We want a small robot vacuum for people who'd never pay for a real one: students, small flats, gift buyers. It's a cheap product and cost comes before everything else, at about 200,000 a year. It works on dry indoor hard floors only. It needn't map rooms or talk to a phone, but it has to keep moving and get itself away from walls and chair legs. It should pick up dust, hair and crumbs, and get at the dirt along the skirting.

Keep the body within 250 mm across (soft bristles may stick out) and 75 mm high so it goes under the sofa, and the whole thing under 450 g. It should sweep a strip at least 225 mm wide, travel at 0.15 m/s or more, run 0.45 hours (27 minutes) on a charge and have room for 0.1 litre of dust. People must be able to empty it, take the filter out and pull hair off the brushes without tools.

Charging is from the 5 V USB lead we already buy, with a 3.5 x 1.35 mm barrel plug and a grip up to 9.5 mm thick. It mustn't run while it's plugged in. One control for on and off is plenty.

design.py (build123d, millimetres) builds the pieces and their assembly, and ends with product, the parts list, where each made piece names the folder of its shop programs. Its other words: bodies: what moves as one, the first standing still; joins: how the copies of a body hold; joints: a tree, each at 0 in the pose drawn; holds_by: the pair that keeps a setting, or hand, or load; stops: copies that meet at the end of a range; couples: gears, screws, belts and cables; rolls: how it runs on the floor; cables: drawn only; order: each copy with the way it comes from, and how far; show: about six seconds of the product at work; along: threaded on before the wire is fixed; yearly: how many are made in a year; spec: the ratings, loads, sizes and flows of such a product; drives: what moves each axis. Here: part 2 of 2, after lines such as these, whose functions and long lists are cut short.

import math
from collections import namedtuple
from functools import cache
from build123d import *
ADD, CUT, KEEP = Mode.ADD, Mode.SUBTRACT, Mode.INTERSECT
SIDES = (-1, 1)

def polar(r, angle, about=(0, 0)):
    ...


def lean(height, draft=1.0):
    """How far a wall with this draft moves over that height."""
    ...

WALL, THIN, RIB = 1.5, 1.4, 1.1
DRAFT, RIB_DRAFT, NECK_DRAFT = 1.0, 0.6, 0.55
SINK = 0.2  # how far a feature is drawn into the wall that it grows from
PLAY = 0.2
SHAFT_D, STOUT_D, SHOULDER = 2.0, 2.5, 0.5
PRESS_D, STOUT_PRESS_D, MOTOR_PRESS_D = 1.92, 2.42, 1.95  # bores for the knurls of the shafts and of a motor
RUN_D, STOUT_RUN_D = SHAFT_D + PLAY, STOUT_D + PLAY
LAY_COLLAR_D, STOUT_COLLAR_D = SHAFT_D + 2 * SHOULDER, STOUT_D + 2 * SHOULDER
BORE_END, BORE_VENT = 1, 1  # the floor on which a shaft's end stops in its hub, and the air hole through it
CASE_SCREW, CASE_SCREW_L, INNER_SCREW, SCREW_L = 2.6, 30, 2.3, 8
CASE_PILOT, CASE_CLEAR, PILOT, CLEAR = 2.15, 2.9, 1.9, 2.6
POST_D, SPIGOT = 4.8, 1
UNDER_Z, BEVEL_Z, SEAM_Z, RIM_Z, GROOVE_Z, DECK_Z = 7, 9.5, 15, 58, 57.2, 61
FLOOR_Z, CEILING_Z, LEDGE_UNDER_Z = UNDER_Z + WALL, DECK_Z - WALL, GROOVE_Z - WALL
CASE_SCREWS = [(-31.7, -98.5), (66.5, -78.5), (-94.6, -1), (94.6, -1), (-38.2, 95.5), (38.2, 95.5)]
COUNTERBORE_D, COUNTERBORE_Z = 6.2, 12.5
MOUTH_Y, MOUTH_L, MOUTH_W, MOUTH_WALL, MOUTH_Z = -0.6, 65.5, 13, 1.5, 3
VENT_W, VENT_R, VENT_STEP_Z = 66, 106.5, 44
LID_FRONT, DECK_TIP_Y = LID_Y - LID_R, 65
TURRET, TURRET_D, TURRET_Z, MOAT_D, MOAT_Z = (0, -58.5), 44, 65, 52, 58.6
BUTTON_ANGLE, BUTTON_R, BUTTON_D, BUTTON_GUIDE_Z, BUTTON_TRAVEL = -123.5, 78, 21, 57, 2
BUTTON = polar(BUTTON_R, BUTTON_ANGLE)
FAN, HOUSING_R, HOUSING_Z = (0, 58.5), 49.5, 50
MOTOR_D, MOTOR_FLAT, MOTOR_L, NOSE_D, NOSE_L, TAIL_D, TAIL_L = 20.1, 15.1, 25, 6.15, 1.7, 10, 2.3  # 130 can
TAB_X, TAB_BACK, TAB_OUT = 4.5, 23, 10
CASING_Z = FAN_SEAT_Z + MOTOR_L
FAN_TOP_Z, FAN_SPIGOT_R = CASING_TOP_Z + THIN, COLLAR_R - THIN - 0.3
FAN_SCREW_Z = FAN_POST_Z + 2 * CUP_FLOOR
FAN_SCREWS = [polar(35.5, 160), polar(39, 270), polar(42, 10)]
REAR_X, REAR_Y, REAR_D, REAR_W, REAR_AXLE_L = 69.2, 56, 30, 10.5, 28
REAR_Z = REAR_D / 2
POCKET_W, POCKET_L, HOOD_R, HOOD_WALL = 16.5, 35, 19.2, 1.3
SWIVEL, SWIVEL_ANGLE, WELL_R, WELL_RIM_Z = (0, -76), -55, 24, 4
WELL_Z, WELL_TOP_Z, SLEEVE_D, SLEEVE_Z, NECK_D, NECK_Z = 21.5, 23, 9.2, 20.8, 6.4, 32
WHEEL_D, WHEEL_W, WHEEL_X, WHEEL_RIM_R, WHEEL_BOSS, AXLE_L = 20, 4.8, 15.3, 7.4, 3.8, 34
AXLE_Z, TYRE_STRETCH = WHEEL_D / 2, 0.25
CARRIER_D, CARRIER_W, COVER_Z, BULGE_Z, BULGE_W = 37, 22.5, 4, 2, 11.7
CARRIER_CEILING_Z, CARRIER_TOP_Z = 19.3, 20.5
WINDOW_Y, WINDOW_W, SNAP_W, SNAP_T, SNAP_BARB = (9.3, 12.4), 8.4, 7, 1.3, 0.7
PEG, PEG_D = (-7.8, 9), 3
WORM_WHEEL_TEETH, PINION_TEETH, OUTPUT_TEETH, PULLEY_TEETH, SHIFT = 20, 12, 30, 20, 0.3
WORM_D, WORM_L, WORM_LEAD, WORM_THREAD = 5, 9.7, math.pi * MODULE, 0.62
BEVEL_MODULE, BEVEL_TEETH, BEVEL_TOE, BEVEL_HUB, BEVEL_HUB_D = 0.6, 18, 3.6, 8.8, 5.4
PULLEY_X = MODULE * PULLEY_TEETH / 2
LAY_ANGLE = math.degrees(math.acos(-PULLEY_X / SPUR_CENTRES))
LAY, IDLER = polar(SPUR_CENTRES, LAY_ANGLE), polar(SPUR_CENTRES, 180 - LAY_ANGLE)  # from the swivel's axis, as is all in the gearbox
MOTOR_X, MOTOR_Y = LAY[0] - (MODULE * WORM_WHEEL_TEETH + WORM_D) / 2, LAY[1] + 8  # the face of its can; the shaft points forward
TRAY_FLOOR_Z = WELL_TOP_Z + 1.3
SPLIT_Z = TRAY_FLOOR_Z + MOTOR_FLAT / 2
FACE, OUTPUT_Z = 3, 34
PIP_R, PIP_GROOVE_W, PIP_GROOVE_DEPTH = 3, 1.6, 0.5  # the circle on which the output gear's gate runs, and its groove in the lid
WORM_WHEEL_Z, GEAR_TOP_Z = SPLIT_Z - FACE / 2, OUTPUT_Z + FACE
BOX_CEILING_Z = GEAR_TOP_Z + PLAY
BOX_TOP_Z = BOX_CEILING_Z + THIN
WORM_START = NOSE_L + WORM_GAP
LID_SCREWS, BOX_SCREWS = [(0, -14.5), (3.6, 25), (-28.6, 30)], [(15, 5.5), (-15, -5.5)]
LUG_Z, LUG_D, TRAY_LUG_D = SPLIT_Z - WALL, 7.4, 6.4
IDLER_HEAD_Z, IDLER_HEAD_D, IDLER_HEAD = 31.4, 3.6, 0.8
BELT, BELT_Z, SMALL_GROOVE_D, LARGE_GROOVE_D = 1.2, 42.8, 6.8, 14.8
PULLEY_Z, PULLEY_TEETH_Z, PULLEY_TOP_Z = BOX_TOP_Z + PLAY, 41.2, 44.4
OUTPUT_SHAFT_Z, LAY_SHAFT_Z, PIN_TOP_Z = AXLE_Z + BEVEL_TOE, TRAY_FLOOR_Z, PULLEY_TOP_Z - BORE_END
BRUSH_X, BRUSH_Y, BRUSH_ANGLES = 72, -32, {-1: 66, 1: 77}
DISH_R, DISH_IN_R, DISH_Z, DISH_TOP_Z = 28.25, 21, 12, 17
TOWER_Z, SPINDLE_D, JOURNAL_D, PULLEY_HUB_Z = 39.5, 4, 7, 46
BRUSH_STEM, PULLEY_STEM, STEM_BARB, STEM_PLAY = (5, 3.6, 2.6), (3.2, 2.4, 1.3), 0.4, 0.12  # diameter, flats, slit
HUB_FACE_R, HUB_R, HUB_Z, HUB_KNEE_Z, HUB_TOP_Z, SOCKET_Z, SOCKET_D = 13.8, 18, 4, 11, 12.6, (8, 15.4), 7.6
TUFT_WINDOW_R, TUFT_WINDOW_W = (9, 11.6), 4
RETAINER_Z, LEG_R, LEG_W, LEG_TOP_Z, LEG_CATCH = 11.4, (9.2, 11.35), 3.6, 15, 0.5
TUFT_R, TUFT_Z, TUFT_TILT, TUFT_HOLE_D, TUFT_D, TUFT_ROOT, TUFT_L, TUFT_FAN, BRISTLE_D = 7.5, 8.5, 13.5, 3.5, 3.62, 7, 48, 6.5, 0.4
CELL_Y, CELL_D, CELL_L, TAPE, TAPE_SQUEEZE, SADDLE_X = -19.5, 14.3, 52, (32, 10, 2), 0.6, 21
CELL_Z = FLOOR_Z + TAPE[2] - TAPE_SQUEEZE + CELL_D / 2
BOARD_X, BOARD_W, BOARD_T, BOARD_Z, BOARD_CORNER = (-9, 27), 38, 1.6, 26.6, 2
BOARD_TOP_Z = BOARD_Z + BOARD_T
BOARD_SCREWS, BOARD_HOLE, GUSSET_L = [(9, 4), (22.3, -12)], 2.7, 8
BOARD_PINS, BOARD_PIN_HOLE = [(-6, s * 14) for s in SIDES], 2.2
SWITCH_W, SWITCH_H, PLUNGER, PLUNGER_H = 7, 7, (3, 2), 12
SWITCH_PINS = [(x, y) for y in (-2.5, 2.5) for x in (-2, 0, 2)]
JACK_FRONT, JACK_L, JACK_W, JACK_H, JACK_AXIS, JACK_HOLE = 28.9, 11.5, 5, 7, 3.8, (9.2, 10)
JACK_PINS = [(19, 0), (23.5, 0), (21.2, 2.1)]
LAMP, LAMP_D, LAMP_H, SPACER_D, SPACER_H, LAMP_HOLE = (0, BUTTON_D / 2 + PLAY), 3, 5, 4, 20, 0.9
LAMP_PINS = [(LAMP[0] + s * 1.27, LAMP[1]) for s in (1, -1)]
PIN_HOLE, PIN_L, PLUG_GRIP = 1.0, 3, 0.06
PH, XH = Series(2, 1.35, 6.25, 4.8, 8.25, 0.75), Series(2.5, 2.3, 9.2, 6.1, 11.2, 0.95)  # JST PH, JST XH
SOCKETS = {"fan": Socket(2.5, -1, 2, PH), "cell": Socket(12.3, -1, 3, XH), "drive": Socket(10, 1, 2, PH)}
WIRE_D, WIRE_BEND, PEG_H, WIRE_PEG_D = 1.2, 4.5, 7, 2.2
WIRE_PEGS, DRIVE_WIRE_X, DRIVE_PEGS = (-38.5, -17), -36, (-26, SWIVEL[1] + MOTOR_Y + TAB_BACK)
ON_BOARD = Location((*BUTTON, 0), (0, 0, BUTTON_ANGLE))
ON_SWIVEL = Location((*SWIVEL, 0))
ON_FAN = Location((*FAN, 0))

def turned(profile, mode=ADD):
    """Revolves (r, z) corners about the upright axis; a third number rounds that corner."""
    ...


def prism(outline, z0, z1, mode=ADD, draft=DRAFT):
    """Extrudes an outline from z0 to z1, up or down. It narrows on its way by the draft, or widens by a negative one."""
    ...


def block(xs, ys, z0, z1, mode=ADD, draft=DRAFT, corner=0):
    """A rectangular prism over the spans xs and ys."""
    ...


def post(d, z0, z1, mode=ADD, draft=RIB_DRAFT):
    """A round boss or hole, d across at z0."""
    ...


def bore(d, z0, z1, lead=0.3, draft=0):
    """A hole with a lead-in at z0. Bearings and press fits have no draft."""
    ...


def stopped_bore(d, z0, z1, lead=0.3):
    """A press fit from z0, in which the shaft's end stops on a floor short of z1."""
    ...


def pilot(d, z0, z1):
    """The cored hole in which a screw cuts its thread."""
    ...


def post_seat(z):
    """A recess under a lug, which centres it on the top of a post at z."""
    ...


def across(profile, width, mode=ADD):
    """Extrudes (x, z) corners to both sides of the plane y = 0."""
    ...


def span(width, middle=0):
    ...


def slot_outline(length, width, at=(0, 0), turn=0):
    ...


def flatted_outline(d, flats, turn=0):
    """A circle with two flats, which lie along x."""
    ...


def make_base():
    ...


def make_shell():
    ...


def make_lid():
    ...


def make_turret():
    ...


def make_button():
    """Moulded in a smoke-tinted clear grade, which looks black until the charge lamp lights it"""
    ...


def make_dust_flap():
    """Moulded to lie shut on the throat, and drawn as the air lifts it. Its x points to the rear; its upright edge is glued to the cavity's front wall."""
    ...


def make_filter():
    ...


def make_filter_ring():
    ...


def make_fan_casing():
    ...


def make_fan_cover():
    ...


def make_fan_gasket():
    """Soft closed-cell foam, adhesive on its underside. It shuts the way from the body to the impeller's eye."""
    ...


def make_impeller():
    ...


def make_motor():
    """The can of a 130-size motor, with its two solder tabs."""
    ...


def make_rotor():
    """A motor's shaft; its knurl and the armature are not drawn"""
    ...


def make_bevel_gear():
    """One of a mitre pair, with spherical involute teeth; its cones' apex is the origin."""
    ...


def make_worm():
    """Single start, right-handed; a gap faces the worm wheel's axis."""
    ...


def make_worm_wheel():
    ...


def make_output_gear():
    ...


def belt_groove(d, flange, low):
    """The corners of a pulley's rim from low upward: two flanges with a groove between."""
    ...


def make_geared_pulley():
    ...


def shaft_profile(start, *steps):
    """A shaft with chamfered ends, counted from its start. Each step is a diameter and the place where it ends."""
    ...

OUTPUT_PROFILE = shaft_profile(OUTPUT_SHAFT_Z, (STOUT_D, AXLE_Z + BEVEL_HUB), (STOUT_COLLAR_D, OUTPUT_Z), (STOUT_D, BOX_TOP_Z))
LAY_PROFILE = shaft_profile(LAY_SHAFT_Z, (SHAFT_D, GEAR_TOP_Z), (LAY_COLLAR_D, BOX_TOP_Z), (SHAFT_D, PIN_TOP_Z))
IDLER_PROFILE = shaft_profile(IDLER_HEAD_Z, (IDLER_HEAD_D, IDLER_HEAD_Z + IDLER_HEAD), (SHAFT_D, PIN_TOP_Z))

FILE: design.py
AXLE_PROFILE = shaft_profile(-AXLE_L / 2, (SHAFT_D, -CARRIER_W / 2), (STOUT_D, BEVEL_TOE - 1.2), (STOUT_COLLAR_D, BEVEL_TOE), (STOUT_D, CARRIER_W / 2), (SHAFT_D, AXLE_L / 2))
REAR_AXLE_PROFILE = shaft_profile(0, (SHAFT_D, REAR_AXLE_L))


def pin(profile):
    with BuildPart() as part:
        turned(profile)
    return part.part


def make_output_shaft():
    return pin(OUTPUT_PROFILE)


def make_lay_shaft():
    return pin(LAY_PROFILE)


def make_idler_pin():
    return pin(IDLER_PROFILE)


def make_drive_axle():
    return pin(AXLE_PROFILE)


def make_rear_axle():
    return pin(REAR_AXLE_PROFILE)


# ---------------------------------------------------------------- gearbox

GEAR_ROOM_R, WORM_ROOM = 8.6, 4.2
MOTOR_ROOM = (span(MOTOR_D + PLAY, MOTOR_X), (MOTOR_Y - 0.1, MOTOR_Y + MOTOR_L + 0.2))


def gear_room_outline(grow):
    r, x, y = GEAR_ROOM_R + grow, MOTOR_X - WORM_ROOM - grow, MOTOR_Y - THIN + grow
    with BuildSketch() as plan:
        with BuildLine():
            CenterArc((0, 0), r, 215, 145)
            Polyline((r, 0), (r, y), (x, y), (x, MOTOR_Y - WORM_START - WORM_L - 1 - grow * 0.7), polar(r, 215))
        make_face()
    return plan.sketch


def gearbox_half(gear_end, motor_end):
    """Walls and floor of one half, from the split to the inside heights given, still solid; gearbox_rooms hollows it and cuts the seats of the motor."""
    way = math.copysign(1, gear_end - SPLIT_Z)
    thick = TRAY_FLOOR_Z - WELL_TOP_Z if way < 0 else THIN
    prism(gear_room_outline(THIN), SPLIT_Z, gear_end + way * thick)
    block(*[(low - THIN, high + THIN) for low, high in MOTOR_ROOM], SPLIT_Z, motor_end + way * thick, corner=1.5)


def motor_seats():
    with BuildPart() as seats:
        with Locations(Location((MOTOR_X, MOTOR_Y, SPLIT_Z), (-90, 0, 0))):
            post(NOSE_D + 0.1, -2 * THIN, 1, draft=0)
            post(TAIL_D + 0.1, MOTOR_L - 1, MOTOR_L + 2 * TAIL_L, draft=0)
    return seats.solids()


def gearbox_rooms(gear_end, motor_end):
    prism(gear_room_outline(0), SPLIT_Z, gear_end, CUT)
    block(*MOTOR_ROOM, SPLIT_Z, motor_end, CUT, RIB_DRAFT)
    add(motor_seats(), mode=CUT)


def lug_outline(at, d, toward):
    """A lug round a screw, drawn back into the wall that lies at that angle from it."""
    return slot_outline(d + 8, d, polar(4, toward, at), toward)


LID_LUGS, BOX_LUGS = list(zip(LID_SCREWS, (90, 180, 0))), list(zip(BOX_SCREWS, (180, 45)))


@cache
def lead_notch():
    """Open through the tray's floor and rear wall, so that the motor is laid in with its leads and plug on."""
    with BuildPart() as notch:
        block(span(2 * TAB_X + 4, MOTOR_X), (MOTOR_Y + TAB_BACK - 2.5, MOTOR_Y + MOTOR_L + 3 * TAIL_L), WELL_TOP_Z, SPLIT_Z, draft=-DRAFT)
    return notch.part


@cache
def make_gearbox_tray():
    r, bearing, cap, top = SLEEVE_D / 2, (NECK_D + PLAY) / 2, NECK_Z + 2 * PLAY, OUTPUT_Z - PLAY
    with BuildPart() as tray:
        gearbox_half(TRAY_FLOOR_Z, TRAY_FLOOR_Z)
        for at, toward in LID_LUGS:
            prism(lug_outline(at, TRAY_LUG_D, toward), SPLIT_Z, LUG_Z)
        for at, toward in BOX_LUGS:
            prism(lug_outline(at, LUG_D, toward), SPLIT_Z, LUG_Z - SPIGOT)
        with Locations(*LID_SCREWS):
            post(POST_D, SPLIT_Z, WELL_TOP_Z)
            post(POST_D, SPLIT_Z, SPLIT_Z + SPIGOT, draft=5)
        gearbox_rooms(TRAY_FLOOR_Z, TRAY_FLOOR_Z)
        add(lead_notch(), mode=CUT)
        # A sleeve that centres in the base's well, bears the whole of the carrier's neck, and the output shaft in its cap
        turned([(0, SLEEVE_Z), (r - 0.4, SLEEVE_Z), (r - 0.04, SLEEVE_Z + 0.5), (r, WELL_TOP_Z), (r - 0.12, top, 0.5), (0, top)])
        bore(2 * bearing, SLEEVE_Z, cap, draft=NECK_DRAFT)
        bore(STOUT_COLLAR_D + PLAY, top, cap)
        with Locations(LAY):
            post(4.4, WORM_WHEEL_Z - PLAY, WELL_TOP_Z + 1, draft=-RIB_DRAFT)
            bore(RUN_D, WORM_WHEEL_Z - PLAY, LAY_SHAFT_Z)
        with Locations(*LID_SCREWS):
            pilot(PILOT, SPLIT_Z + SPIGOT, TRAY_FLOOR_Z)
        with Locations(*BOX_SCREWS):
            post_seat(LUG_Z)
            post(CLEAR, SPLIT_Z, LUG_Z, CUT, 0)
    return tray.part


LID_LUG_Z = SPLIT_Z + SPIGOT + THIN


@cache
def make_gearbox_lid():
    motor_top = SPLIT_Z + MOTOR_FLAT / 2
    with BuildPart() as lid:
        gearbox_half(BOX_CEILING_Z, motor_top)
        for at, toward in LID_LUGS:
            prism(lug_outline(at, LUG_D, toward), SPLIT_Z, LID_LUG_Z)
        gearbox_rooms(BOX_CEILING_Z, motor_top)
        with Locations(IDLER):
            post(4.4, IDLER_HEAD_Z + IDLER_HEAD + PLAY, BOX_CEILING_Z + SINK, draft=-RIB_DRAFT)
            bore(RUN_D, IDLER_HEAD_Z + IDLER_HEAD + PLAY, BOX_TOP_Z)
        bore(STOUT_RUN_D, BOX_CEILING_Z, BOX_TOP_Z)
        # The output gear thrusts on the ceiling; a groove clears the pip of its gate
        (inner, outer), deep = span(PIP_GROOVE_W, PIP_R), BOX_CEILING_Z + PIP_GROOVE_DEPTH
        turned([(inner - 0.1, BOX_CEILING_Z), (outer + 0.1, BOX_CEILING_Z), (outer, deep), (inner, deep)], CUT)
        with Locations(LAY):
            bore(LAY_COLLAR_D + PLAY, BOX_CEILING_Z, BOX_TOP_Z)
        with Locations(*LID_SCREWS):
            post(POST_D + 0.15, SPLIT_Z, SPLIT_Z + SPIGOT, CUT, 5)
            post(CLEAR, SPLIT_Z, LID_LUG_Z, CUT, 0)
    return lid.part


# ---------------------------------------------------------------- swivel carrier: its axle lies along x

def carrier_half(outside, inside):
    """A cup from the axle's height to those heights, with half a bearing in each flat side."""
    prism(flatted_outline(CARRIER_D, CARRIER_W, 90), AXLE_Z, outside)
    prism(flatted_outline(CARRIER_D - 2 * THIN, CARRIER_W - 2 * THIN, 90), AXLE_Z, inside, CUT)
    with Locations(Location((0, 0, AXLE_Z), (0, 90, 0))):
        post(STOUT_RUN_D, -CARRIER_W, CARRIER_W, CUT, 0)


SNAP_Y = WINDOW_Y[1] - 0.1
SNAP_Z = COVER_Z - 0.1


@cache
def carrier_hook():
    tip = SNAP_Z - 1.5
    with BuildPart() as hook:
        across([(SNAP_Y - SNAP_T - 0.25, CARRIER_CEILING_Z + SINK), (SNAP_Y - SNAP_T, tip), (SNAP_Y - 0.3, tip), (SNAP_Y + SNAP_BARB, SNAP_Z - 0.3),
                (SNAP_Y + SNAP_BARB, SNAP_Z), (SNAP_Y, SNAP_Z), (SNAP_Y - 0.2, CARRIER_CEILING_Z + SINK)], 2 * SNAP_W)
        block((0, CARRIER_D), span(SNAP_W), tip, CARRIER_TOP_Z, KEEP, -RIB_DRAFT)
    return hook.part


@cache
def hook_window():
    """The steel that reaches through the carrier's roof to form the back of a barb."""
    with BuildPart() as window:
        across([(SNAP_Y, SNAP_Z), (SNAP_Y + 1.3, SNAP_Z), (SNAP_Y + 2.2, WELL_Z), (SNAP_Y - 0.226, WELL_Z)], 2 * SNAP_W)
        block((0, CARRIER_D), span(SNAP_W + 0.6), SNAP_Z, WELL_Z, KEEP, -DRAFT)
    return window.part


@cache
def make_carrier():
    with BuildPart() as carrier:
        carrier_half(CARRIER_TOP_Z, CARRIER_CEILING_Z)
        # Thrust ring, and the neck, which bears the output shaft at its foot only
        turned([(7, CARRIER_TOP_Z), (9, CARRIER_TOP_Z), (8.6, WELL_Z), (7.4, WELL_Z)])
        r = NECK_D / 2 - lean(NECK_Z - SLEEVE_Z, NECK_DRAFT)
        turned([(0, CARRIER_TOP_Z), (NECK_D / 2, CARRIER_TOP_Z), (r, NECK_Z - 0.3), (r - 0.3, NECK_Z), (0, NECK_Z)])
        bore(STOUT_COLLAR_D + PLAY, CARRIER_CEILING_Z, WELL_TOP_Z)
        bore(STOUT_COLLAR_D + 2.5 * PLAY, NECK_Z, WELL_TOP_Z, 0.2, RIB_DRAFT)
        with Locations(Rot(0, 0, 90), Rot(0, 0, 270)):
            add(carrier_hook())
            add(hook_window(), mode=CUT)
        with Locations(PEG):
            block((-CARRIER_W / 2 - PEG[0] + 0.6, PEG_D / 2 + 0.1), span(PEG_D + 0.2), AXLE_Z, CARRIER_CEILING_Z + SINK, draft=-RIB_DRAFT, corner=0.5)
            post(PEG_D - PLAY, AXLE_Z, AXLE_Z - 3, draft=2)
    return carrier.part


@cache
def make_carrier_cover():
    floor, side = COVER_Z + 1.3, CARRIER_W / 2 - lean(AXLE_Z - COVER_Z)
    with BuildPart() as cover:
        carrier_half(COVER_Z, floor)
        fillet(cover.faces().sort_by(Axis.Z)[0].edges(), 0.4)
        # Bulge under the axle's gear
        block((0, side), span(BULGE_W), COVER_Z + 0.6, BULGE_Z, corner=0.6)
        fillet(cover.faces().sort_by(Axis.Z)[0].edges(), 0.4)
        block((1.3, side - THIN), span(BULGE_W - 2.3), floor, BULGE_Z + 1.1, CUT)
        for s in SIDES:
            block(span(WINDOW_W), [s * y for y in WINDOW_Y], COVER_Z, floor, CUT, -8)
        with Locations(PEG):
            post(PEG_D + 2.2, AXLE_Z, floor - SINK, draft=-RIB_DRAFT)
            post(PEG_D, AXLE_Z, COVER_Z, CUT)
    return cover.part


@cache
def make_drive_wheel():
    """Its outer face is +z."""
    half, r, out = WHEEL_W / 2 - 0.5, WHEEL_RIM_R, AXLE_L / 2 - WHEEL_X + BORE_END
    with BuildPart() as wheel:
        turned([(0, -WHEEL_BOSS), (2.2, -WHEEL_BOSS), (2.3, -0.3), (r - 1.3, -0.3), (r - 1.2, -half), (r, -half), (r, -0.7), (r + 0.6, -0.5), (r + 0.6, 0.5), (r, 0.7),
                (r, half), (r - 1.2, half), (r - 1.4, 1.2), (2.5, 1.2), (2.4, out, 0.4), (0, out)])
        with PolarLocations(4.3, 6):
            post(1.3, 1.2, 0.6, CUT, 5)
        stopped_bore(PRESS_D, -WHEEL_BOSS, out)
    return wheel.part


@cache
def make_tyre():
    half, r = WHEEL_W / 2, WHEEL_RIM_R - TYRE_STRETCH
    with BuildPart() as tyre:
        turned([(r, -half, 0.4), (WHEEL_D / 2, -half, 2), (WHEEL_D / 2, half, 2), (r, half, 0.4), (r, 0.7), (r + 0.6, 0.5), (r + 0.6, -0.5), (r, -0.7)])
    return tyre.part


@cache
def make_rear_wheel():
    r, half, boss = REAR_D / 2, REAR_W / 2, POCKET_W / 2 - 0.6
    with BuildPart() as wheel:
        with BuildSketch(Plane.XZ) as section:
            with BuildLine():
                Polyline((r - 1, half), (r - 3.3, half), (r - 3.4, 0.9), (2.7, 0.9), (2.5, boss), (0, boss), (0, 0), (r, 0), (r - 0.15, 0.2))
                TangentArc((r - 0.15, 0.2), (r - 1, half), tangent=(-0.02, 1))  # the crown, beside the mould's seam
            make_face()
            fillet(section.vertices().sort_by_distance((r - 1, half))[0], 2.4)
        revolve(axis=Axis.Z)
        bore(RUN_D, boss, 0)
        mirror(about=Plane.XY)
    return wheel.part


# ---------------------------------------------------------------- brushes: a tuft lies along x

ON_TUFT = Location((TUFT_R, 0, TUFT_Z), (0, 90 + TUFT_TILT, 0))


def stem_outline(stem, grow=0):
    return flatted_outline(stem[0] + grow, stem[1] + grow, 90)


def split_stem(stem, root, catch, ramp):
    """A spindle's end, from its shoulder at root: two flats drive, and two barbed prongs hold. A ramp behind the barbs lets go."""
    (d, flats, slit), way = stem, math.copysign(1, catch - root)
    barb, tip = catch + way * ramp, catch + way * (ramp + 1.5)
    with BuildPart() as end:
        turned([(0, root), (d / 2, root), (d / 2, catch), (d / 2 + STEM_BARB, barb), (d / 2 + STEM_BARB, barb + way * 0.3), (d / 2 - 0.15, tip), (0, tip)])
        block(span(flats), span(2 * d), root, tip, KEEP, 0)
        block(span(2 * d), span(slit), root + way * 0.3, tip, CUT, 0)
    return end.solid()


HUB_CATCH_Z, TUFT_BED_Z = LEG_TOP_Z + 0.1, RETAINER_Z - 0.3


@cache
def tuft_window():
    """The steel that reaches through the hub's face to form the back of a barb."""
    with BuildPart() as window:
        block(TUFT_WINDOW_R, span(TUFT_WINDOW_W), HUB_Z - 1, HUB_CATCH_Z, draft=RIB_DRAFT)
    return window.part


@cache
def hub_hook():
    """Snaps over a leg of the retainer"""
    barb, back, root, tip = LEG_R[1] - LEG_CATCH, TUFT_WINDOW_R[1] + 0.8, TUFT_BED_Z - SINK, HUB_CATCH_Z + 1.1
    with BuildPart() as hook:
        across([(barb, root), (back + 0.1, root), (back, tip), (barb + 0.75, tip), (barb + 0.02, HUB_CATCH_Z + 0.25), (barb, HUB_CATCH_Z)], 2 * LEG_W)
        block((0, HUB_R), span(LEG_W - 0.3), root, tip, KEEP)
    return hook.part


@cache
def hub_moulding():
    floor, slope = HUB_Z + THIN, (HUB_R - HUB_FACE_R) / (HUB_KNEE_Z - HUB_Z)
    with BuildPart() as room:
        turned([(0, floor), (HUB_FACE_R - 1.2, floor), (HUB_R - 2.2, RETAINER_Z), (HUB_R - THIN, RETAINER_Z), (HUB_R - THIN + 0.1, HUB_TOP_Z), (0, HUB_TOP_Z)])
        with PolarLocations(0, 3):
            block((TUFT_R - 2.1, HUB_R + 2), span(TUFT_WINDOW_W + 2.4), HUB_Z, TUFT_BED_Z, CUT)
    with BuildPart() as hub:
        turned([(0, HUB_Z), (HUB_FACE_R, HUB_Z, 0.5), (HUB_R, HUB_KNEE_Z), (HUB_R + 0.05, HUB_TOP_Z), (0, HUB_TOP_Z)])
        add(room.part, mode=CUT)
        with PolarLocations(0, 3):
            flat = HUB_FACE_R - 0.6
            across([(flat - slope, HUB_Z - 1), (HUB_R + 2, HUB_Z - 1), (flat + slope * 9.5, HUB_Z + 9.5)], 12, CUT)
            add(hub_hook())
            add(tuft_window(), mode=CUT)
    return hub.part


@cache
def make_brush_hub():
    with BuildPart() as hub:
        add(hub_moulding())
        with Locations(*[Rot(0, 0, 120 * k) * ON_TUFT for k in range(3)]):
            turned([(0, -TUFT_HOLE_D / 2 / math.tan(math.radians(59))), (TUFT_HOLE_D / 2, 0), (TUFT_HOLE_D / 2, HUB_R), (0, HUB_R)], CUT)
    return hub.part


@cache
def retainer_leg():
    """Its foot keys into a window of the hub and ends clear of the tuft; a hook of the hub catches its head"""
    foot = lambda r: TUFT_Z + TUFT_D / 2 + PLAY - lean(r - TUFT_R, TUFT_TILT)
    with BuildPart() as leg:
        block(LEG_R, span(LEG_W), HUB_TOP_Z, LEG_TOP_Z, draft=RIB_DRAFT)
        block(LEG_R, span(LEG_W), HUB_TOP_Z, HUB_Z, draft=RIB_DRAFT)
        across([(0, 0), (HUB_R, 0), (HUB_R, foot(HUB_R)), (0, foot(0))], 2 * LEG_W, CUT)
    return leg.part


@cache
def make_retainer():
    """Closes and drives the hub, and takes the spindle's stem"""
    (low, top), r, rim = SOCKET_Z, SOCKET_D / 2, HUB_R - THIN - 0.15
    with BuildPart() as retainer:
        turned([(0, low), (r - 0.05, low), (r, RETAINER_Z, 0.4), (rim - 0.05, RETAINER_Z), (rim, HUB_TOP_Z), (r, HUB_TOP_Z, 0.4), (r - 0.05, top), (0, top)])
        with PolarLocations(0, 3):
            block((LEG_R[1] - 0.5, LEG_R[1] + 2.2), span(LEG_W + 2 * PLAY), HUB_TOP_Z, RETAINER_Z, CUT, -DRAFT)
            add(retainer_leg())
        prism(stem_outline(BRUSH_STEM, STEM_PLAY), low, top, CUT, -RIB_DRAFT)
        post(BRUSH_STEM[0] + 1, top, top - 1, CUT, 50)
    return retainer.part


@cache
def make_tuft():
    """Nylon bristles, fused into a plain plug, which is driven to the bottom of its hole in the hub, 0.12 tight.
    z runs along the root and y across the fan. They are drawn as the floor bends them: free, they reach 3 mm below it."""
    pitch, rings = 0.5, range(-3, 4)
    on_floor = (ON_TUFT.inverse() * Location((TUFT_R + TUFT_L - 0.7, 0, BRISTLE_D / 2 + 0.03))).position
    with BuildPart() as tuft:
        post(TUFT_D, 0, TUFT_ROOT, draft=0)
        bristles = []
        for row, column in [(i, j) for i in rings for j in rings if abs(i + j) <= 3]:
            x, y = row * pitch * math.sqrt(3) / 2, (column + row / 2) * pitch
            start, tip = Vector(x, y, TUFT_ROOT - 0.5), on_floor + Vector(0, TUFT_FAN * (y + row * pitch / 14), 0)
            way = Vector(0, tip.Y - y, tip.Z - start.Z)
            section = Face(Wire.make_circle(BRISTLE_D / 2, Plane(start, z_dir=way)))
            bristles.append(Solid.sweep(section, Edge.make_tangent_arc(start, way, tip)))
        add(bristles)
    return tuft.part


@cache
def make_spindle():
    """The brush pulls off its lower end; the pulley stays on the upper one"""
    shoulder, flange, top = SOCKET_Z[1], DISH_TOP_Z - PLAY, TOWER_Z + PLAY
    with BuildPart() as spindle:
        turned([(0, shoulder), (3, shoulder), (5, shoulder + 0.2), (5, flange - 0.05), (JOURNAL_D / 2, flange), (JOURNAL_D / 2, flange + 2),
                (SPINDLE_D / 2, flange + 2.6), (SPINDLE_D / 2, top), (0, top)])
        add(split_stem(BRUSH_STEM, shoulder, SOCKET_Z[0] - 0.05, STEM_BARB))
        add(split_stem(PULLEY_STEM, top, PULLEY_HUB_Z + 0.1, 0))
    return spindle.part


@cache
def make_brush_pulley():
    low, web, rim = TOWER_Z + PLAY, PULLEY_TEETH_Z + 1.1, LARGE_GROOVE_D / 2 - 1.2
    with BuildPart() as pulley:
        turned([(0, low), (3.1, low), (3.2, PULLEY_TEETH_Z), *belt_groove(LARGE_GROOVE_D, LARGE_GROOVE_D / 2 + 1.6, PULLEY_TEETH_Z),
                (rim, PULLEY_TOP_Z), (rim - 0.1, web), (3, web), (2.9, PULLEY_HUB_Z), (0, PULLEY_HUB_Z)])
        with PolarLocations(0, 4, 45):
            block((2.6, rim + 0.4), span(1), web - SINK, PULLEY_TOP_Z)
        prism(stem_outline(PULLEY_STEM, STEM_PLAY), PULLEY_HUB_Z, low, CUT, -RIB_DRAFT)
    return pulley.part


BELT_FROM = (PULLEY_X, SWIVEL[1] + LAY[1])
BELT_CENTRES = math.dist(BELT_FROM, (BRUSH_X, BRUSH_Y))
BELT_ANGLE = math.degrees(math.atan2(BRUSH_Y - BELT_FROM[1], BRUSH_X - BELT_FROM[0]))


def belt_outline(grow):
    small, large = SMALL_GROOVE_D / 2 + grow, LARGE_GROOVE_D / 2 + grow
    leave = 90 + math.degrees(math.asin((large - small) / BELT_CENTRES))
    with BuildSketch() as plan:
        with BuildLine():
            near = CenterArc((0, 0), small, leave, 360 - 2 * leave)
            far = CenterArc((BELT_CENTRES, 0), large, -leave, 2 * leave)
            Line(near @ 1, far @ 0)
            Line(far @ 1, near @ 0)
        make_face()
    return plan.sketch


@cache
def make_belt():
    with BuildPart() as belt:
        prism(belt_outline(BELT), *span(BELT, BELT_Z), draft=0)
        prism(belt_outline(0), *span(BELT, BELT_Z), CUT, 0)
    return belt.part


# ---------------------------------------------------------------- electrics

def socket_row(socket):
    """The middle of its row of pins, with its mouth at the board's edge."""
    return socket.x, socket.edge * (BOARD_W / 2 - socket.series.front)


def socket_pins(socket):
    """Pin 1 first, on the board."""
    x, y = socket_row(socket)
    return [(x - socket.edge * (k - (socket.poles - 1) / 2) * socket.series.pitch, y) for k in range(socket.poles)]


@cache
def make_board():
    with BuildPart() as board:
        block(BOARD_X, span(BOARD_W), 0, BOARD_T, draft=0, corner=BOARD_CORNER)
        for d, holes in ((BOARD_HOLE, BOARD_SCREWS), (BOARD_PIN_HOLE, BOARD_PINS), (PIN_HOLE, SWITCH_PINS + JACK_PINS), (LAMP_HOLE, LAMP_PINS),
                         *[(socket.series.hole, socket_pins(socket)) for socket in SOCKETS.values()]):
            with Locations(*holes):
                post(d, 0, BOARD_T, CUT, 0)
    return board.part


@cache
def make_charge_lamp():
    """A 3 mm LED on a spacer, which lifts it to just under the gap round the button."""
    top = SPACER_H + LAMP_H
    with BuildPart() as lamp:
        with Locations(LAMP):
            turned([(0, 0), (SPACER_D / 2, 0), (SPACER_D / 2, SPACER_H), (LAMP_D / 2, SPACER_H), (LAMP_D / 2, top, 1.4), (0, top)])
        with Locations(*LAMP_PINS):
            post(LAMP_HOLE - 0.3, 0, -PIN_L, draft=0)
    return lamp.part

@cache
def make_switch():
    with BuildPart() as switch:
        block(span(SWITCH_W), span(SWITCH_W), 0, SWITCH_H, draft=0)
        block(*[span(w + 0.1) for w in PLUNGER], 1, SWITCH_H, CUT, 0)
        with Locations(*SWITCH_PINS):
            post(PIN_HOLE - 0.3, 0, -PIN_L, draft=0)
    return switch.part


@cache
def make_plunger():
    with BuildPart() as plunger:
        block(*[span(w) for w in PLUNGER], 1 + BUTTON_TRAVEL, PLUNGER_H, draft=0)
    return plunger.part


@cache
def make_jack():
    """Takes a 3.5 x 1.35 barrel plug."""
    with BuildPart() as jack:
        block((JACK_FRONT - JACK_L, JACK_FRONT), span(JACK_W), 0, JACK_H, draft=0)
        with Locations(Location((JACK_FRONT, 0, JACK_AXIS), (0, -90, 0))):
            bore(3.8, 0, 9)
            post(1.3, 1, 9, draft=0)
        with Locations(*JACK_PINS):
            post(PIN_HOLE - 0.3, 0, -PIN_L, draft=0)
    return jack.part


def plug_nose(poles, series, mode=ADD):
    """The part of a JST plug that enters its socket, with its key on top; the mouth looks along +y."""
    block(span(series.pitch * poles + 0.7 + PLUG_GRIP * (mode == ADD)), (1.4, series.front), 0.6, series.high - 0.7, mode, 0)
    block(span(1.2), (3, series.front), series.high - 0.7, series.high, mode, 0)


@cache
def make_socket(poles, series):
    with BuildPart() as socket:
        block(span(series.pitch * (poles + 1) - 0.1), (-series.back, series.front), 0, series.high, draft=0)
        plug_nose(poles, series, CUT)
        with GridLocations(series.pitch, 0, poles, 1):
            post(series.hole - 0.25, 0, -PIN_L, draft=0)
    return socket.part


@cache
def make_plug(poles, series):
    with BuildPart() as plug:
        plug_nose(poles, series)
        block(span(series.pitch * (poles + 1) - 0.2), (series.front, series.out), 0.2, series.high - 0.1, draft=0)
    return plug.part


@cache
def make_cell():
    with BuildPart() as cell:
        turned([(0, 0), (CELL_D / 2, 0, 0.8), (CELL_D / 2, CELL_L, 0.8), (0, CELL_L)])
    return cell.part


@cache
def make_cell_tape():
    with BuildPart() as tape:
        block(span(TAPE[0]), span(TAPE[1]), 0, TAPE[2], draft=0, corner=1)
    return tape.part


@cache
def make_screw(d, length):
    """Pan-head tapping screw with a cross recess."""
    head, high = 0.95 * d, 0.83 * d
    with BuildPart() as screw:
        turned([(0, -length), (0.1 * d, -length), (d / 2, 0.8 * d - length), (d / 2, 0), (head, 0), (head, 0.48 * d), (0.64 * d, high), (0, high)])
        with Locations(Rot(0, 0, 0), Rot(0, 0, 90)):
            across([(-0.55 * d, high), (-0.15 * d, 0.25 * d), (0.15 * d, 0.25 * d), (0.55 * d, high)], 0.22 * d, CUT)
    return screw.part


# ---------------------------------------------------------------- places

ON_CARRIER = ON_SWIVEL * Rot(0, 0, SWIVEL_ANGLE)
ON_AXLE = ON_CARRIER * Location((0, 0, AXLE_Z), (0, 90, 0))
DRIVE_MOTOR = ON_SWIVEL * Plane((MOTOR_X, MOTOR_Y, SPLIT_Z), x_dir=(-1, 0, 0), z_dir=(0, -1, 0)).location
FAN_MOTOR = ON_FAN * Location((0, 0, CASING_Z), (0, 0, 180))
ON_BOARD_TOP = ON_BOARD * Pos(0, 0, BOARD_TOP_Z)
WHEELS = [ON_AXLE * Rot(0, 90 - 90 * s, 0) * Pos(0, 0, WHEEL_X) for s in SIDES]
REAR_WHEELS = [Location((s * REAR_X, REAR_Y, REAR_Z), (0, 90, 0)) for s in SIDES]
BRUSHES = [Location((s * BRUSH_X, BRUSH_Y, 0), (0, 0, BRUSH_ANGLES[s])) for s in SIDES]
TUFTS = [brush * Rot(0, 0, 120 * k) * ON_TUFT for brush in BRUSHES for k in range(3)]
ON_SOCKET = {name: ON_BOARD_TOP * Location((*socket_row(socket), 0), (0, 0, 90 - 90 * socket.edge)) for name, socket in SOCKETS.items()}
WORM_WHEEL_TURN = 180  # a tooth faces the worm
OUTPUT_TURN = LAY_ANGLE + 180 / OUTPUT_TEETH - (WORM_WHEEL_TURN - LAY_ANGLE - 180) * PINION_TEETH / OUTPUT_TEETH
UPSIDE_DOWN = Rot(180, 0, 0)
TURRET_SCREW_L = 6

if __name__ == "__main__":
    screw = make_screw(INNER_SCREW, SCREW_L)
    assembly = Compound(children=[
        Location() * make_base(),  # Base-1
        Location() * make_shell(),  # Shell-1
        Location() * make_lid(),  # Lid-1
        Location((0, 0, 0), (0, 0, 90)) * make_dust_flap(),  # Dust flap-1
        Location(TURRET) * make_turret(),  # Turret-1
        Location((*TURRET, MOAT_Z - WALL)) * UPSIDE_DOWN * make_screw(INNER_SCREW, TURRET_SCREW_L),  # Turret screw-1
        ON_BOARD * make_button(),  # Button-1
        *[Location((*at, COUNTERBORE_Z)) * UPSIDE_DOWN * make_screw(CASE_SCREW, CASE_SCREW_L) for at in CASE_SCREWS],  # Case screw
        ON_FAN * make_filter(),  # Filter-1
        ON_FAN * make_filter_ring(),  # Filter ring-1
        FAN_MOTOR * make_motor(),  # Fan motor-1
        FAN_MOTOR * make_rotor(),  # Fan rotor-1
        ON_FAN * make_fan_casing(),  # Fan casing-1
        ON_FAN * make_impeller(),  # Impeller-1
        ON_FAN * make_fan_cover(),  # Fan cover-1
        ON_FAN * Pos(0, 0, FAN_TOP_Z) * make_fan_gasket(),  # Fan gasket-1
        *[ON_FAN * Pos(*at, FAN_SCREW_Z) * screw for at in FAN_SCREWS],  # Fan screw
        ON_SWIVEL * make_gearbox_tray(),  # Gearbox tray-1
        ON_SWIVEL * make_gearbox_lid(),  # Gearbox lid-1
        *[ON_SWIVEL * Pos(*at, LID_LUG_Z) * screw for at in LID_SCREWS],  # Gearbox screw
        *[ON_SWIVEL * Pos(*at, SPLIT_Z) * screw for at in BOX_SCREWS],  # Mounting screw
        DRIVE_MOTOR * make_motor(),  # Drive motor-1
        DRIVE_MOTOR * make_rotor(),  # Drive rotor-1
        DRIVE_MOTOR * Location((0, 0, WORM_START), (0, 0, 180)) * make_worm(),  # Worm-1
        ON_SWIVEL * Pos(*LAY) * Rot(0, 0, WORM_WHEEL_TURN) * make_worm_wheel(),  # Worm wheel-1
        ON_SWIVEL * Pos(*LAY, LAY_SHAFT_Z) * make_lay_shaft(),  # Lay shaft-1
        ON_SWIVEL * Rot(0, 0, OUTPUT_TURN) * make_output_gear(),  # Output gear-1
        ON_SWIVEL * Pos(0, 0, OUTPUT_SHAFT_Z) * make_output_shaft(),  # Output shaft-1
        ON_SWIVEL * Pos(*IDLER, IDLER_HEAD_Z) * make_idler_pin(),  # Idler pin-1
        ON_SWIVEL * Pos(*LAY) * make_geared_pulley(),  # Geared pulley-1
        ON_SWIVEL * Pos(*IDLER) * Rot(0, 0, 180 / PULLEY_TEETH) * make_geared_pulley(),  # Geared pulley-2
        ON_CARRIER * make_carrier(),  # Carrier-1
        ON_CARRIER * make_carrier_cover(),  # Carrier cover-1
        ON_CARRIER * Pos(0, 0, AXLE_Z) * Rot(0, 0, 180 / BEVEL_TEETH) * make_bevel_gear(),  # Bevel gear-1
        ON_AXLE * make_bevel_gear(),  # Bevel gear-2
        ON_AXLE * Pos(0, 0, -AXLE_L / 2) * make_drive_axle(),  # Drive axle-1
        *[at * make_drive_wheel() for at in WHEELS],  # Drive wheel
        *[at * make_tyre() for at in WHEELS],  # Tyre
        *[at * make_rear_wheel() for at in REAR_WHEELS],  # Rear wheel
        *[at * Pos(0, 0, -REAR_AXLE_L / 2) * make_rear_axle() for at in REAR_WHEELS],  # Rear axle
        *[at * make_spindle() for at in BRUSHES],  # Spindle
        *[at * make_brush_pulley() for at in BRUSHES],  # Brush pulley
        *[at * make_brush_hub() for at in BRUSHES],  # Brush hub
        *[at * make_retainer() for at in BRUSHES],  # Retainer
        *[at * make_tuft() for at in TUFTS],  # Tuft
        *[Location((s * BELT_FROM[0], BELT_FROM[1], 0), (0, 0, 90 + s * (BELT_ANGLE - 90))) * make_belt() for s in SIDES],  # Belt
        Location((0, CELL_Y, FLOOR_Z)) * make_cell_tape(),  # Cell tape-1
        Location((-CELL_L / 2, CELL_Y, CELL_Z), (0, 90, 0)) * make_cell(),  # Cell-1
        ON_BOARD * Pos(0, 0, BOARD_Z) * make_board(),  # Board-1
        *[ON_BOARD_TOP * Pos(*at) * screw for at in BOARD_SCREWS],  # Board screw
        ON_BOARD_TOP * make_switch(),  # Switch-1
        ON_BOARD_TOP * make_plunger(),  # Switch plunger-1
        ON_BOARD_TOP * make_jack(),  # Charging jack-1
        ON_BOARD_TOP * make_charge_lamp(),  # Charge lamp-1
        *[ON_SOCKET[name] * make_socket(2, PH) for name in ("drive", "fan")],  # Motor socket
        *[ON_SOCKET[name] * make_plug(2, PH) for name in ("drive", "fan")],  # Motor plug
        ON_SOCKET["cell"] * make_socket(3, XH),  # Cell socket-1
        ON_SOCKET["cell"] * make_plug(3, XH),  # Cell plug-1
    ])


# ---------------------------------------------------------------- product

MATT, GLOSS, SATIN, NATURAL = "#2c2c30 plastic", "#18181b plastic", "#222226 plastic", "#f0efe8 plastic"
ACETAL, WIRE_STEEL = "acetal (POM)", "cold-heading steel C10C"
MOTOR_NAME = "brushed DC motor 130 3.7 V {} W {} rpm, knurled shaft"
DRIVE_UNIT, FAN_UNIT = MOTOR_NAME.format(1.5, 8000), MOTOR_NAME.format(2, 12000)
SWITCH_UNIT = "latching push switch 7 x 7 x 12, 30 V 0.1 A, with return spring"


def made(name, material, finish):
    return {name: {"folder": name.lower().replace(" ", "_"), "material": material, "finish": finish}}


def bought(name, what, material, finish, grams, **more):
    return {name: {"bought": what, "material": material, "finish": finish, "grams": grams, **more}}


PIECES = {
    **made("Base", "ABS", MATT), **made("Shell", "ABS", GLOSS), **made("Lid", "ABS", SATIN), **made("Turret", "ABS", MATT), **made("Button", "ABS", GLOSS),
    **made("Dust flap", "TPE", "#48484a plastic"),
    **made("Filter", "felt", "#dcdcdc felt"), **made("Filter ring", "PP", GLOSS),
    **made("Fan casing", "ABS", GLOSS), **made("Fan cover", "ABS", GLOSS), **made("Fan gasket", "foam", "black foam"), **made("Impeller", "PP", SATIN),
    **made("Gearbox tray", ACETAL, GLOSS), **made("Gearbox lid", ACETAL, GLOSS),
    **made("Worm", ACETAL, NATURAL), **made("Worm wheel", "PA6", NATURAL), **made("Output gear", ACETAL, NATURAL),
    **made("Bevel gear", ACETAL, NATURAL), **made("Geared pulley", ACETAL, NATURAL),
    **made("Lay shaft", WIRE_STEEL, "nickel"), **made("Output shaft", WIRE_STEEL, "nickel"), **made("Idler pin", WIRE_STEEL, "nickel"),
    **made("Drive axle", WIRE_STEEL, "nickel"), **made("Rear axle", WIRE_STEEL, "nickel"),
    **made("Carrier", "PA6", SATIN), **made("Carrier cover", "ABS", MATT), **made("Drive wheel", "PP", SATIN), **made("Tyre", "TPE", "#48484a plastic"),
    **made("Rear wheel", "PP", MATT), **made("Spindle", ACETAL, SATIN), **made("Brush pulley", ACETAL, SATIN),
    **made("Brush hub", "PP", MATT), **made("Retainer", "PP", MATT), **made("Cell tape", "foam", "white foam"), **made("Board", "FR4", "green"),
    **bought("Drive motor", DRIVE_UNIT, "steel", "zinc steel", 15), **bought("Drive rotor", DRIVE_UNIT, "steel", "steel", 0.9),
    **bought("Fan motor", FAN_UNIT, "steel", "zinc steel", 15), **bought("Fan rotor", FAN_UNIT, "steel", "steel", 0.9),
    **bought("Tuft", "nylon bristle tuft 3.6 x 48", "PA6", "#141416 plastic", 0.3, flexible=True),
    **bought("Belt", "square drive belt 1.2 x 1.2 x 176", "rubber", "grey rubber", 0.3),
    **bought("Cell", "Li-ion cell 14500 3.7 V 500 mAh with protection board and NTC thermistor", "steel", "#1d6fd0 plastic", 19),
    **bought("Switch", SWITCH_UNIT, "PA6", "grey plastic", 0.6), **bought("Switch plunger", SWITCH_UNIT, ACETAL, "white plastic", 0.1),
    **bought("Charging jack", "DC barrel jack 3.5 x 1.35, 5 V 1 A, with break contact", "PBT-GF30", "black plastic", 0.6),
    **bought("Charge lamp", "LED 3 mm red 2 V 7 mA on a spacer 4 x 20", "PA6", "red plastic", 0.4),
    **bought("Motor socket", "JST PH socket S2B-PH-K 2 A", "PA6", "white plastic", 0.2), **bought("Motor plug", "JST PH plug PHR-2 2 A", "PA6", "white plastic", 0.1),
    **bought("Cell socket", "JST XH socket S3B-XH-A 3 A", "PA6", "white plastic", 0.6), **bought("Cell plug", "JST XH plug XHP-3 3 A", "PA6", "white plastic", 0.3),
    "Case screw": {"bought": f"TAPPING {CASE_SCREW}x{CASE_SCREW_L}"}, "Turret screw": {"bought": f"TAPPING {INNER_SCREW}x{TURRET_SCREW_L}"},
    **{f"{name} screw": {"bought": f"TAPPING {INNER_SCREW}x{SCREW_L}"} for name in ("Fan", "Gearbox", "Mounting", "Board")},
}


def point(frame, *at):
    return list((frame * Location(at)).position)


def hinge(name, at, axis, on="frame", **more):
    return {"name": name, "type": "hinge", "on": on, "moves": name, "at": list(at), "axis": list(axis), **more}


def copies(name, count):
    return [f"{name}-{k + 1}" for k in range(count)]


def put(what, way=None, travel=None, **more):
    step = {"put": [what] if isinstance(what, str) else what, **more}
    return {**step, "from": list(way), "travel": travel} if way else step


def lead(colour, corners):
    """A wire along these corners, each rounded to the wires' bend radius."""
    corners = [Vector(c) for c in corners]
    ways = [(b - a).normalized() for a, b in zip(corners, corners[1:])]
    through = [(corners[0], ways[0])]
    for corner, before, after in zip(corners[1:], ways, ways[1:]):
        back = WIRE_BEND * math.tan(math.radians(before.get_angle(after)) / 2)
        through += [(corner - before * back, before), (corner + after * back, after)]
    through.append((corners[-1], ways[-1]))
    return {"d": WIRE_D, "finish": f"{colour} plastic", "through": [["frame", list(at), list(way)] for at, way in through]}


def out_of_plug(name, pole, further=0):
    """The first two corners of a wire: at the back of its plug, and where it can bend."""
    _, _, poles, series = SOCKETS[name]
    x = (pole - (poles - 1) / 2) * -series.pitch
    return [point(ON_SOCKET[name], x, series.out + y, series.high / 2) for y in (0, WIRE_BEND + 1 + further)]


def from_plug(name, pole, drop):
    """Out of its plug, then down to the height drop."""
    start, bend = out_of_plug(name, pole)
    return [start, bend, (*bend[:2], drop)]


def drive_lead(pole):
    tab, z = point(DRIVE_MOTOR, (2 * pole - 1) * TAB_X, TAB_OUT, -TAB_BACK), FLOOR_Z + 2 + 2 * pole
    return [*from_plug("drive", pole, z), (DRIVE_WIRE_X, -78, z), (DRIVE_WIRE_X, tab[1], z), (*tab[:2], z), tab]


def fan_lead(pole):
    tab, low = point(FAN_MOTOR, (1 - 2 * pole) * TAB_X, TAB_OUT, -TAB_BACK), FLOOR_Z + 1.2
    x, over = WIRE_PEGS[0] + 1.4 * pole - 0.7, DISH_TOP_Z + 3 + 1.4 * pole
    return [*from_plug("fan", pole, over), (-48, -42, over), (x, -28, low), (x, 14 - pole, low), (tab[0] - 6, 32 - 2 * pole, low), (tab[0], 39, tab[2]), tab]


def cell_lead(pole):
    start, bend = out_of_plug("cell", pole, 1.5 * pole)
    y, past_board = CELL_Y + 3 * (pole - 1), Vector(bend) - Vector(*polar(22 + XH.pitch * pole, BUTTON_ANGLE))
    return [start, bend, past_board, (-38, y, CELL_Z + 1), (-CELL_L / 2, y, CELL_Z + 1)]


UP, DOWN, LEFT, FRONT, REAR = (0, 0, 1), (0, 0, -1), (1, 0, 0), (0, -1, 0), (0, 1, 0)
AXLE_WAY, AXLE_BACK = ((*polar(way, SWIVEL_ANGLE), 0) for way in (1, -1))
HANDS = ("right", "left")
LAY_AT, IDLER_AT = point(ON_SWIVEL, *LAY, SPLIT_Z), point(ON_SWIVEL, *IDLER, SPLIT_Z)
WHEEL_RATIO = WORM_WHEEL_TEETH * OUTPUT_TEETH / PINION_TEETH
MOTOR_RPM, FAN_RPM = 8000, 12000
BUMP_TURN, FREE_RUN = 360 + SWIVEL_ANGLE, 1080


def way_of(frame, *way):
    return list(Vector(point(frame, *way)) - frame.position)


def tufts_of(k):
    return copies("Tuft", 6)[3 * k:3 * k + 3]


def brush_steps(k):
    tufts = [put(name, way_of(at, 0, 0, 1), 15) for name, at in zip(tufts_of(k), TUFTS[3 * k:])]
    return [{"group": f"brush {k + 1}", "steps": [put(f"Brush hub-{k + 1}"), *tufts, put(f"Retainer-{k + 1}", UP, 12)]}, put(f"@brush {k + 1}", DOWN, 15)]


def rear_wheel_steps(k):
    return [{"group": f"rear wheel {k}", "steps": [put(f"Rear wheel-{k}"), put(f"Rear axle-{k}", LEFT, 30)]}, put(f"@rear wheel {k}", DOWN, 35)]


# Before gearbox and carrier are shut, worm, spur and bevel teeth, all journals, the carrier's neck and its thrust ring get 0.5 g in all
# of silicone grease with PTFE (NLGI 2), and so do the brush spindles. Belts and pulley grooves stay dry.
ORDER = [
    put("Base-1"),
    {"group": "output", "steps": [put("Output shaft-1"), put("Output gear-1", UP, 8)]},
    {"group": "lay", "steps": [put("Lay shaft-1"), put("Worm wheel-1", DOWN, 15)]},
    {"group": "drive motor", "steps": [put(["Drive motor-1", "Drive rotor-1"]), put("Worm-1", FRONT, 12)]},
    {"group": "gearbox lid", "steps": [put("Gearbox lid-1"), put("Idler pin-1", DOWN, 16), put("Geared pulley-2", UP, 8)]},
    {"group": "gearbox", "steps": [put("Gearbox tray-1"), put("@lay", UP, 15), put("@output", UP, 35), put("@drive motor", UP, 20), put("@gearbox lid", UP, 18),
                                   put(copies("Gearbox screw", 3), UP, 12), put("Geared pulley-1", UP, 8)]},
    put("@gearbox", UP, 40), put(copies("Mounting screw", 2), UP, 20),
    put("Carrier-1", DOWN, 30), put("Bevel gear-1", DOWN, 20),
    *[{"group": f"wheel {k}", "steps": [put(f"Drive wheel-{k}"), put(f"Tyre-{k}", AXLE_WAY, 8)]} for k in (1, 2)],
    {"group": "axle", "steps": [put("Drive axle-1"), put("Bevel gear-2", AXLE_WAY, 16), put("@wheel 1", AXLE_BACK, 8), put("@wheel 2", AXLE_WAY, 8)]},
    put("@axle", DOWN, 22), put("Carrier cover-1", DOWN, 15),
    *rear_wheel_steps(1), *rear_wheel_steps(2),
    put(copies("Spindle", 2), DOWN, 45), put(copies("Brush pulley", 2), UP, 12),
    put("Cell tape-1", UP, 45), put("Cell-1", UP, 45),
    put("Belt-1", in_place="wound"), put("Belt-2", in_place="wound"),  # closed rings, stretched over their pulleys
    {"group": "fan", "steps": [put(["Fan motor-1", "Fan rotor-1"]), put("Fan casing-1", UP, 28), put("Impeller-1", UP, 12), put("Fan cover-1", UP, 22),
                               put("Fan gasket-1", UP, 6)]},
    put("@fan", UP, 40), put(copies("Fan screw", 3), UP, 32),
    {"group": "board", "steps": [put("Board-1"), put(["Switch-1", "Switch plunger-1"], UP, 8), put(["Charging jack-1", "Charge lamp-1", "Cell socket-1", *copies("Motor socket", 2)], UP, 8)]},
    put("@board", UP, 30), put(copies("Board screw", 2), UP, 35),
    *[put(plug, way_of(ON_SOCKET[name], 0, 1, 0), 9) for plug, name in (("Motor plug-1", "drive"), ("Motor plug-2", "fan"), ("Cell plug-1", "cell"))],
    put("Button-1", UP, 18),
    {"group": "shell", "steps": [put("Shell-1"), put("Dust flap-1", UP, 15), put("Turret-1", UP, 10), put("Turret screw-1", DOWN, 58)]},
    put("@shell", UP, 55), put(copies("Case screw", 6), DOWN, 42),
    put("Filter-1", UP, 15), put("Filter ring-1", UP, 15),
    put("Lid-1", UP, 15, turn={"at": [0, LID_FRONT, DECK_Z], "axis": [1, 0, 0], "angle": 55}),
    *brush_steps(0), *brush_steps(1),
]

product = {
    "name": "Mini bump-and-go floor sweeper",
    "yearly": 200000,
    "pieces": PIECES,
    "bodies": {
        "frame": ["Base-1"],
        "swivel": ["Carrier-1", "Carrier cover-1"],
        "drive axle": ["Drive axle-1", "Bevel gear-2", *copies("Drive wheel", 2), *copies("Tyre", 2)],
        "output shaft": ["Output shaft-1", "Output gear-1", "Bevel gear-1"],
        "lay shaft": ["Lay shaft-1", "Worm wheel-1", "Geared pulley-1"],
        "idler": ["Idler pin-1", "Geared pulley-2"],
        "drive rotor": ["Drive rotor-1", "Worm-1"],
        "fan": ["Fan rotor-1", "Impeller-1"],
        "button": ["Button-1", "Switch plunger-1"],
        **{f"{hand} brush": [f"{name}-{k + 1}" for name in ("Spindle", "Brush pulley", "Brush hub", "Retainer")] + tufts_of(k) for k, hand in enumerate(HANDS)},
        **{f"{hand} rear wheel": [f"Rear wheel-{k + 1}"] for k, hand in enumerate(HANDS)},
    },
    "joins": [
        ["Lid-1", "Shell-1", "snap"],  # swung up and taken off by hand to tip out the dust; it has no hinge, and is listed with the frame
        ["Filter ring-1", "Filter-1", "press"], ["Filter-1", "Shell-1", "press"],  # the ring squeezes the felt against the collar
        ["Carrier cover-1", "Carrier-1", "snap"], ["Button-1", "Switch plunger-1", "press"],
        ["Worm-1", "Drive rotor-1", "press"], ["Impeller-1", "Fan rotor-1", "press"],
        ["Worm wheel-1", "Lay shaft-1", "press"], ["Geared pulley-1", "Lay shaft-1", "press"], ["Geared pulley-2", "Idler pin-1", "press"],
        ["Output gear-1", "Output shaft-1", "press"], ["Bevel gear-1", "Output shaft-1", "press"], ["Bevel gear-2", "Drive axle-1", "press"],
        *[join for k in (1, 2) for join in (
            [f"Drive wheel-{k}", "Drive axle-1", "press"], [f"Tyre-{k}", f"Drive wheel-{k}", "press"], [f"Rear axle-{k}", "Base-1", "snap"],
            [f"Brush pulley-{k}", f"Spindle-{k}", "snap"], [f"Retainer-{k}", f"Spindle-{k}", "snap"], [f"Retainer-{k}", f"Brush hub-{k}", "snap"],
            [f"Motor socket-{k}", "Board-1", "solder"], [f"Motor plug-{k}", f"Motor socket-{k}", "press"])],
        *[[tuft, f"Brush hub-{k + 1}", "press"] for k in (0, 1) for tuft in tufts_of(k)],
        *[[part, "Board-1", "solder"] for part in ("Switch-1", "Charging jack-1", "Charge lamp-1", "Cell socket-1")],
        ["Cell plug-1", "Cell socket-1", "press"],  # like the motors' plugs it has a friction lock, and pulls out
        ["Cell tape-1", "Base-1", "glue"], ["Cell-1", "Cell tape-1", "glue"], ["Fan gasket-1", "Fan cover-1", "glue"],
        ["Dust flap-1", "Shell-1", "glue"],
    ],
    "joints": [
        # The bevel pair is a differential. On a free run the two wheels, fast on one axle, keep the carrier's heading; when the body
        # is blocked, one wheel slips and the other rolls the carrier round. The carrier runs in the gearbox's sleeve; its joint is
        # counted from the output shaft, so that the axle can follow the difference of the two
        hinge("output shaft", (*SWIVEL, SPLIT_Z), UP),
        hinge("swivel", (*SWIVEL, WELL_Z), UP, on="output shaft"),
        hinge("drive axle", (*SWIVEL, AXLE_Z), AXLE_WAY, on="swivel"),
        hinge("lay shaft", LAY_AT, UP),
        hinge("idler", IDLER_AT, UP),
        hinge("drive rotor", DRIVE_MOTOR.position, REAR),
        hinge("fan", (*FAN, CASING_Z), UP),
        *[hinge(f"{hand} brush", (s * BRUSH_X, BRUSH_Y, DISH_TOP_Z), UP) for s, hand in zip(SIDES, HANDS)],
        *[hinge(f"{hand} rear wheel", (s * REAR_X, REAR_Y, REAR_Z), LEFT) for s, hand in zip(SIDES, HANDS)],
        {"name": "button", "type": "slide", "on": "frame", "moves": "button", "at": [*BUTTON, DECK_Z], "axis": DOWN, "range": [0, BUTTON_TRAVEL],
         "holds_by": ["Switch-1", "Switch plunger-1"]},
    ],
    "stops": [{"joint": "button", "at": 0, "between": ["Button-1", "Shell-1"]}, {"joint": "button", "at": BUTTON_TRAVEL, "between": ["Switch plunger-1", "Switch-1"]}],
    "couples": [
        {"follows": "lay shaft", "drive": "drive rotor", "ratio": 1 / WORM_WHEEL_TEETH, "between": ["Worm wheel-1", "Worm-1"]},
        {"follows": "output shaft", "drive": "lay shaft", "ratio": -PINION_TEETH / OUTPUT_TEETH, "between": ["Output gear-1", "Worm wheel-1"]},
        {"follows": "drive axle", "drive": "swivel", "ratio": 1, "between": ["Bevel gear-2", "Bevel gear-1"]},
        {"follows": "idler", "drive": "lay shaft", "ratio": -1, "between": ["Geared pulley-2", "Geared pulley-1"]},
        {"follows": "right brush", "drive": "lay shaft", "between": ["Brush pulley-1", "Geared pulley-1"], "belt": "Belt-1"},
        {"follows": "left brush", "drive": "idler", "between": ["Brush pulley-2", "Geared pulley-2"], "belt": "Belt-2"},
    ],
    # One motor turns wheels, swivel and both brushes, so the drives are rated at the motors' own shafts. The wheels run at 160 rpm (0.17 m/s), the brushes at 200.
    "drives": [
        {"joint": "drive rotor", "by": ["Drive motor-1", "Drive rotor-1"], "rated": 0.001, "peak": 0.004, "speed": 6 * MOTOR_RPM},
        {"joint": "fan", "by": ["Fan motor-1", "Fan rotor-1"], "rated": 0.0008, "peak": 0.003, "speed": 6 * FAN_RPM},
    ],
    "rolls": {"along": [0, -1, 0], "wheels": [["right rear wheel", "Rear wheel-1"], ["left rear wheel", "Rear wheel-2"], ["drive axle", "Tyre-1", "Tyre-2"]], "driven_by": "drive axle"},
    # One rail: the 3.7 V cell, through its protection, the cell's 3 A plug (plus, minus, thermistor) and a 4 A MOSFET; 0.95 A running.
    # Both motors starting together take 2.3 A for a moment: 3.7 V over 0.25 ohm in cell and MOSFET, and 1.4 in the motors with their fuses.
    # Drive motor (0.4 A, 1.3 stalled): behind the MOSFET and a resettable fuse of its own that holds 0.5 A and trips at 1, on a red and a black lead with a 2 A plug.
    # Fan motor (0.55 A, 1.7 stalled): the same, with a fuse that holds 0.75 A and trips at 1.5.
    # The button's switch works the MOSFET's gate: it is the stop, and cuts both.
    # Charging: 5 V from the barrel jack, through a 1 A resettable fuse and past a clamp diode, to a linear charger on the board, 4.2 V at 0.28 A.
    # The plug opens the jack's break contact, which lies in the switch's line, so the motors stay off however the switch stands; a lamp shows the charge.
    # There are no brakes, encoders or sensors.
    "cables": [
        *[lead(colour, route(pole)) for route in (drive_lead, fan_lead) for pole, colour in enumerate(("red", "black"))],
        *[lead(colour, cell_lead(pole)) for pole, colour in enumerate(("red", "black", "white"))],
    ],
    "order": ORDER,
    "show": [
        {"move": {"button": BUTTON_TRAVEL}, "seconds": 0.5},
        {"move": {"drive rotor": BUMP_TURN * WHEEL_RATIO, "fan": 1500}, "seconds": 1.5},
        {"move": {"drive rotor": (BUMP_TURN + FREE_RUN) * WHEEL_RATIO, "swivel": FREE_RUN, "fan": 9000}, "seconds": 4, "steady": True},
    ],
    "spec": {
        "size": [None, None, TURRET_Z], "volts": 3.7, "watts": 3.5, "run_hours": 0.45,
        "grams": 415,
        "flows": [{"of": "air", "in": [0, MOUTH_Y, UNDER_Z], "out": [0, VENT_R - 1, VENT_STEP_Z + 1]}],
    },
}
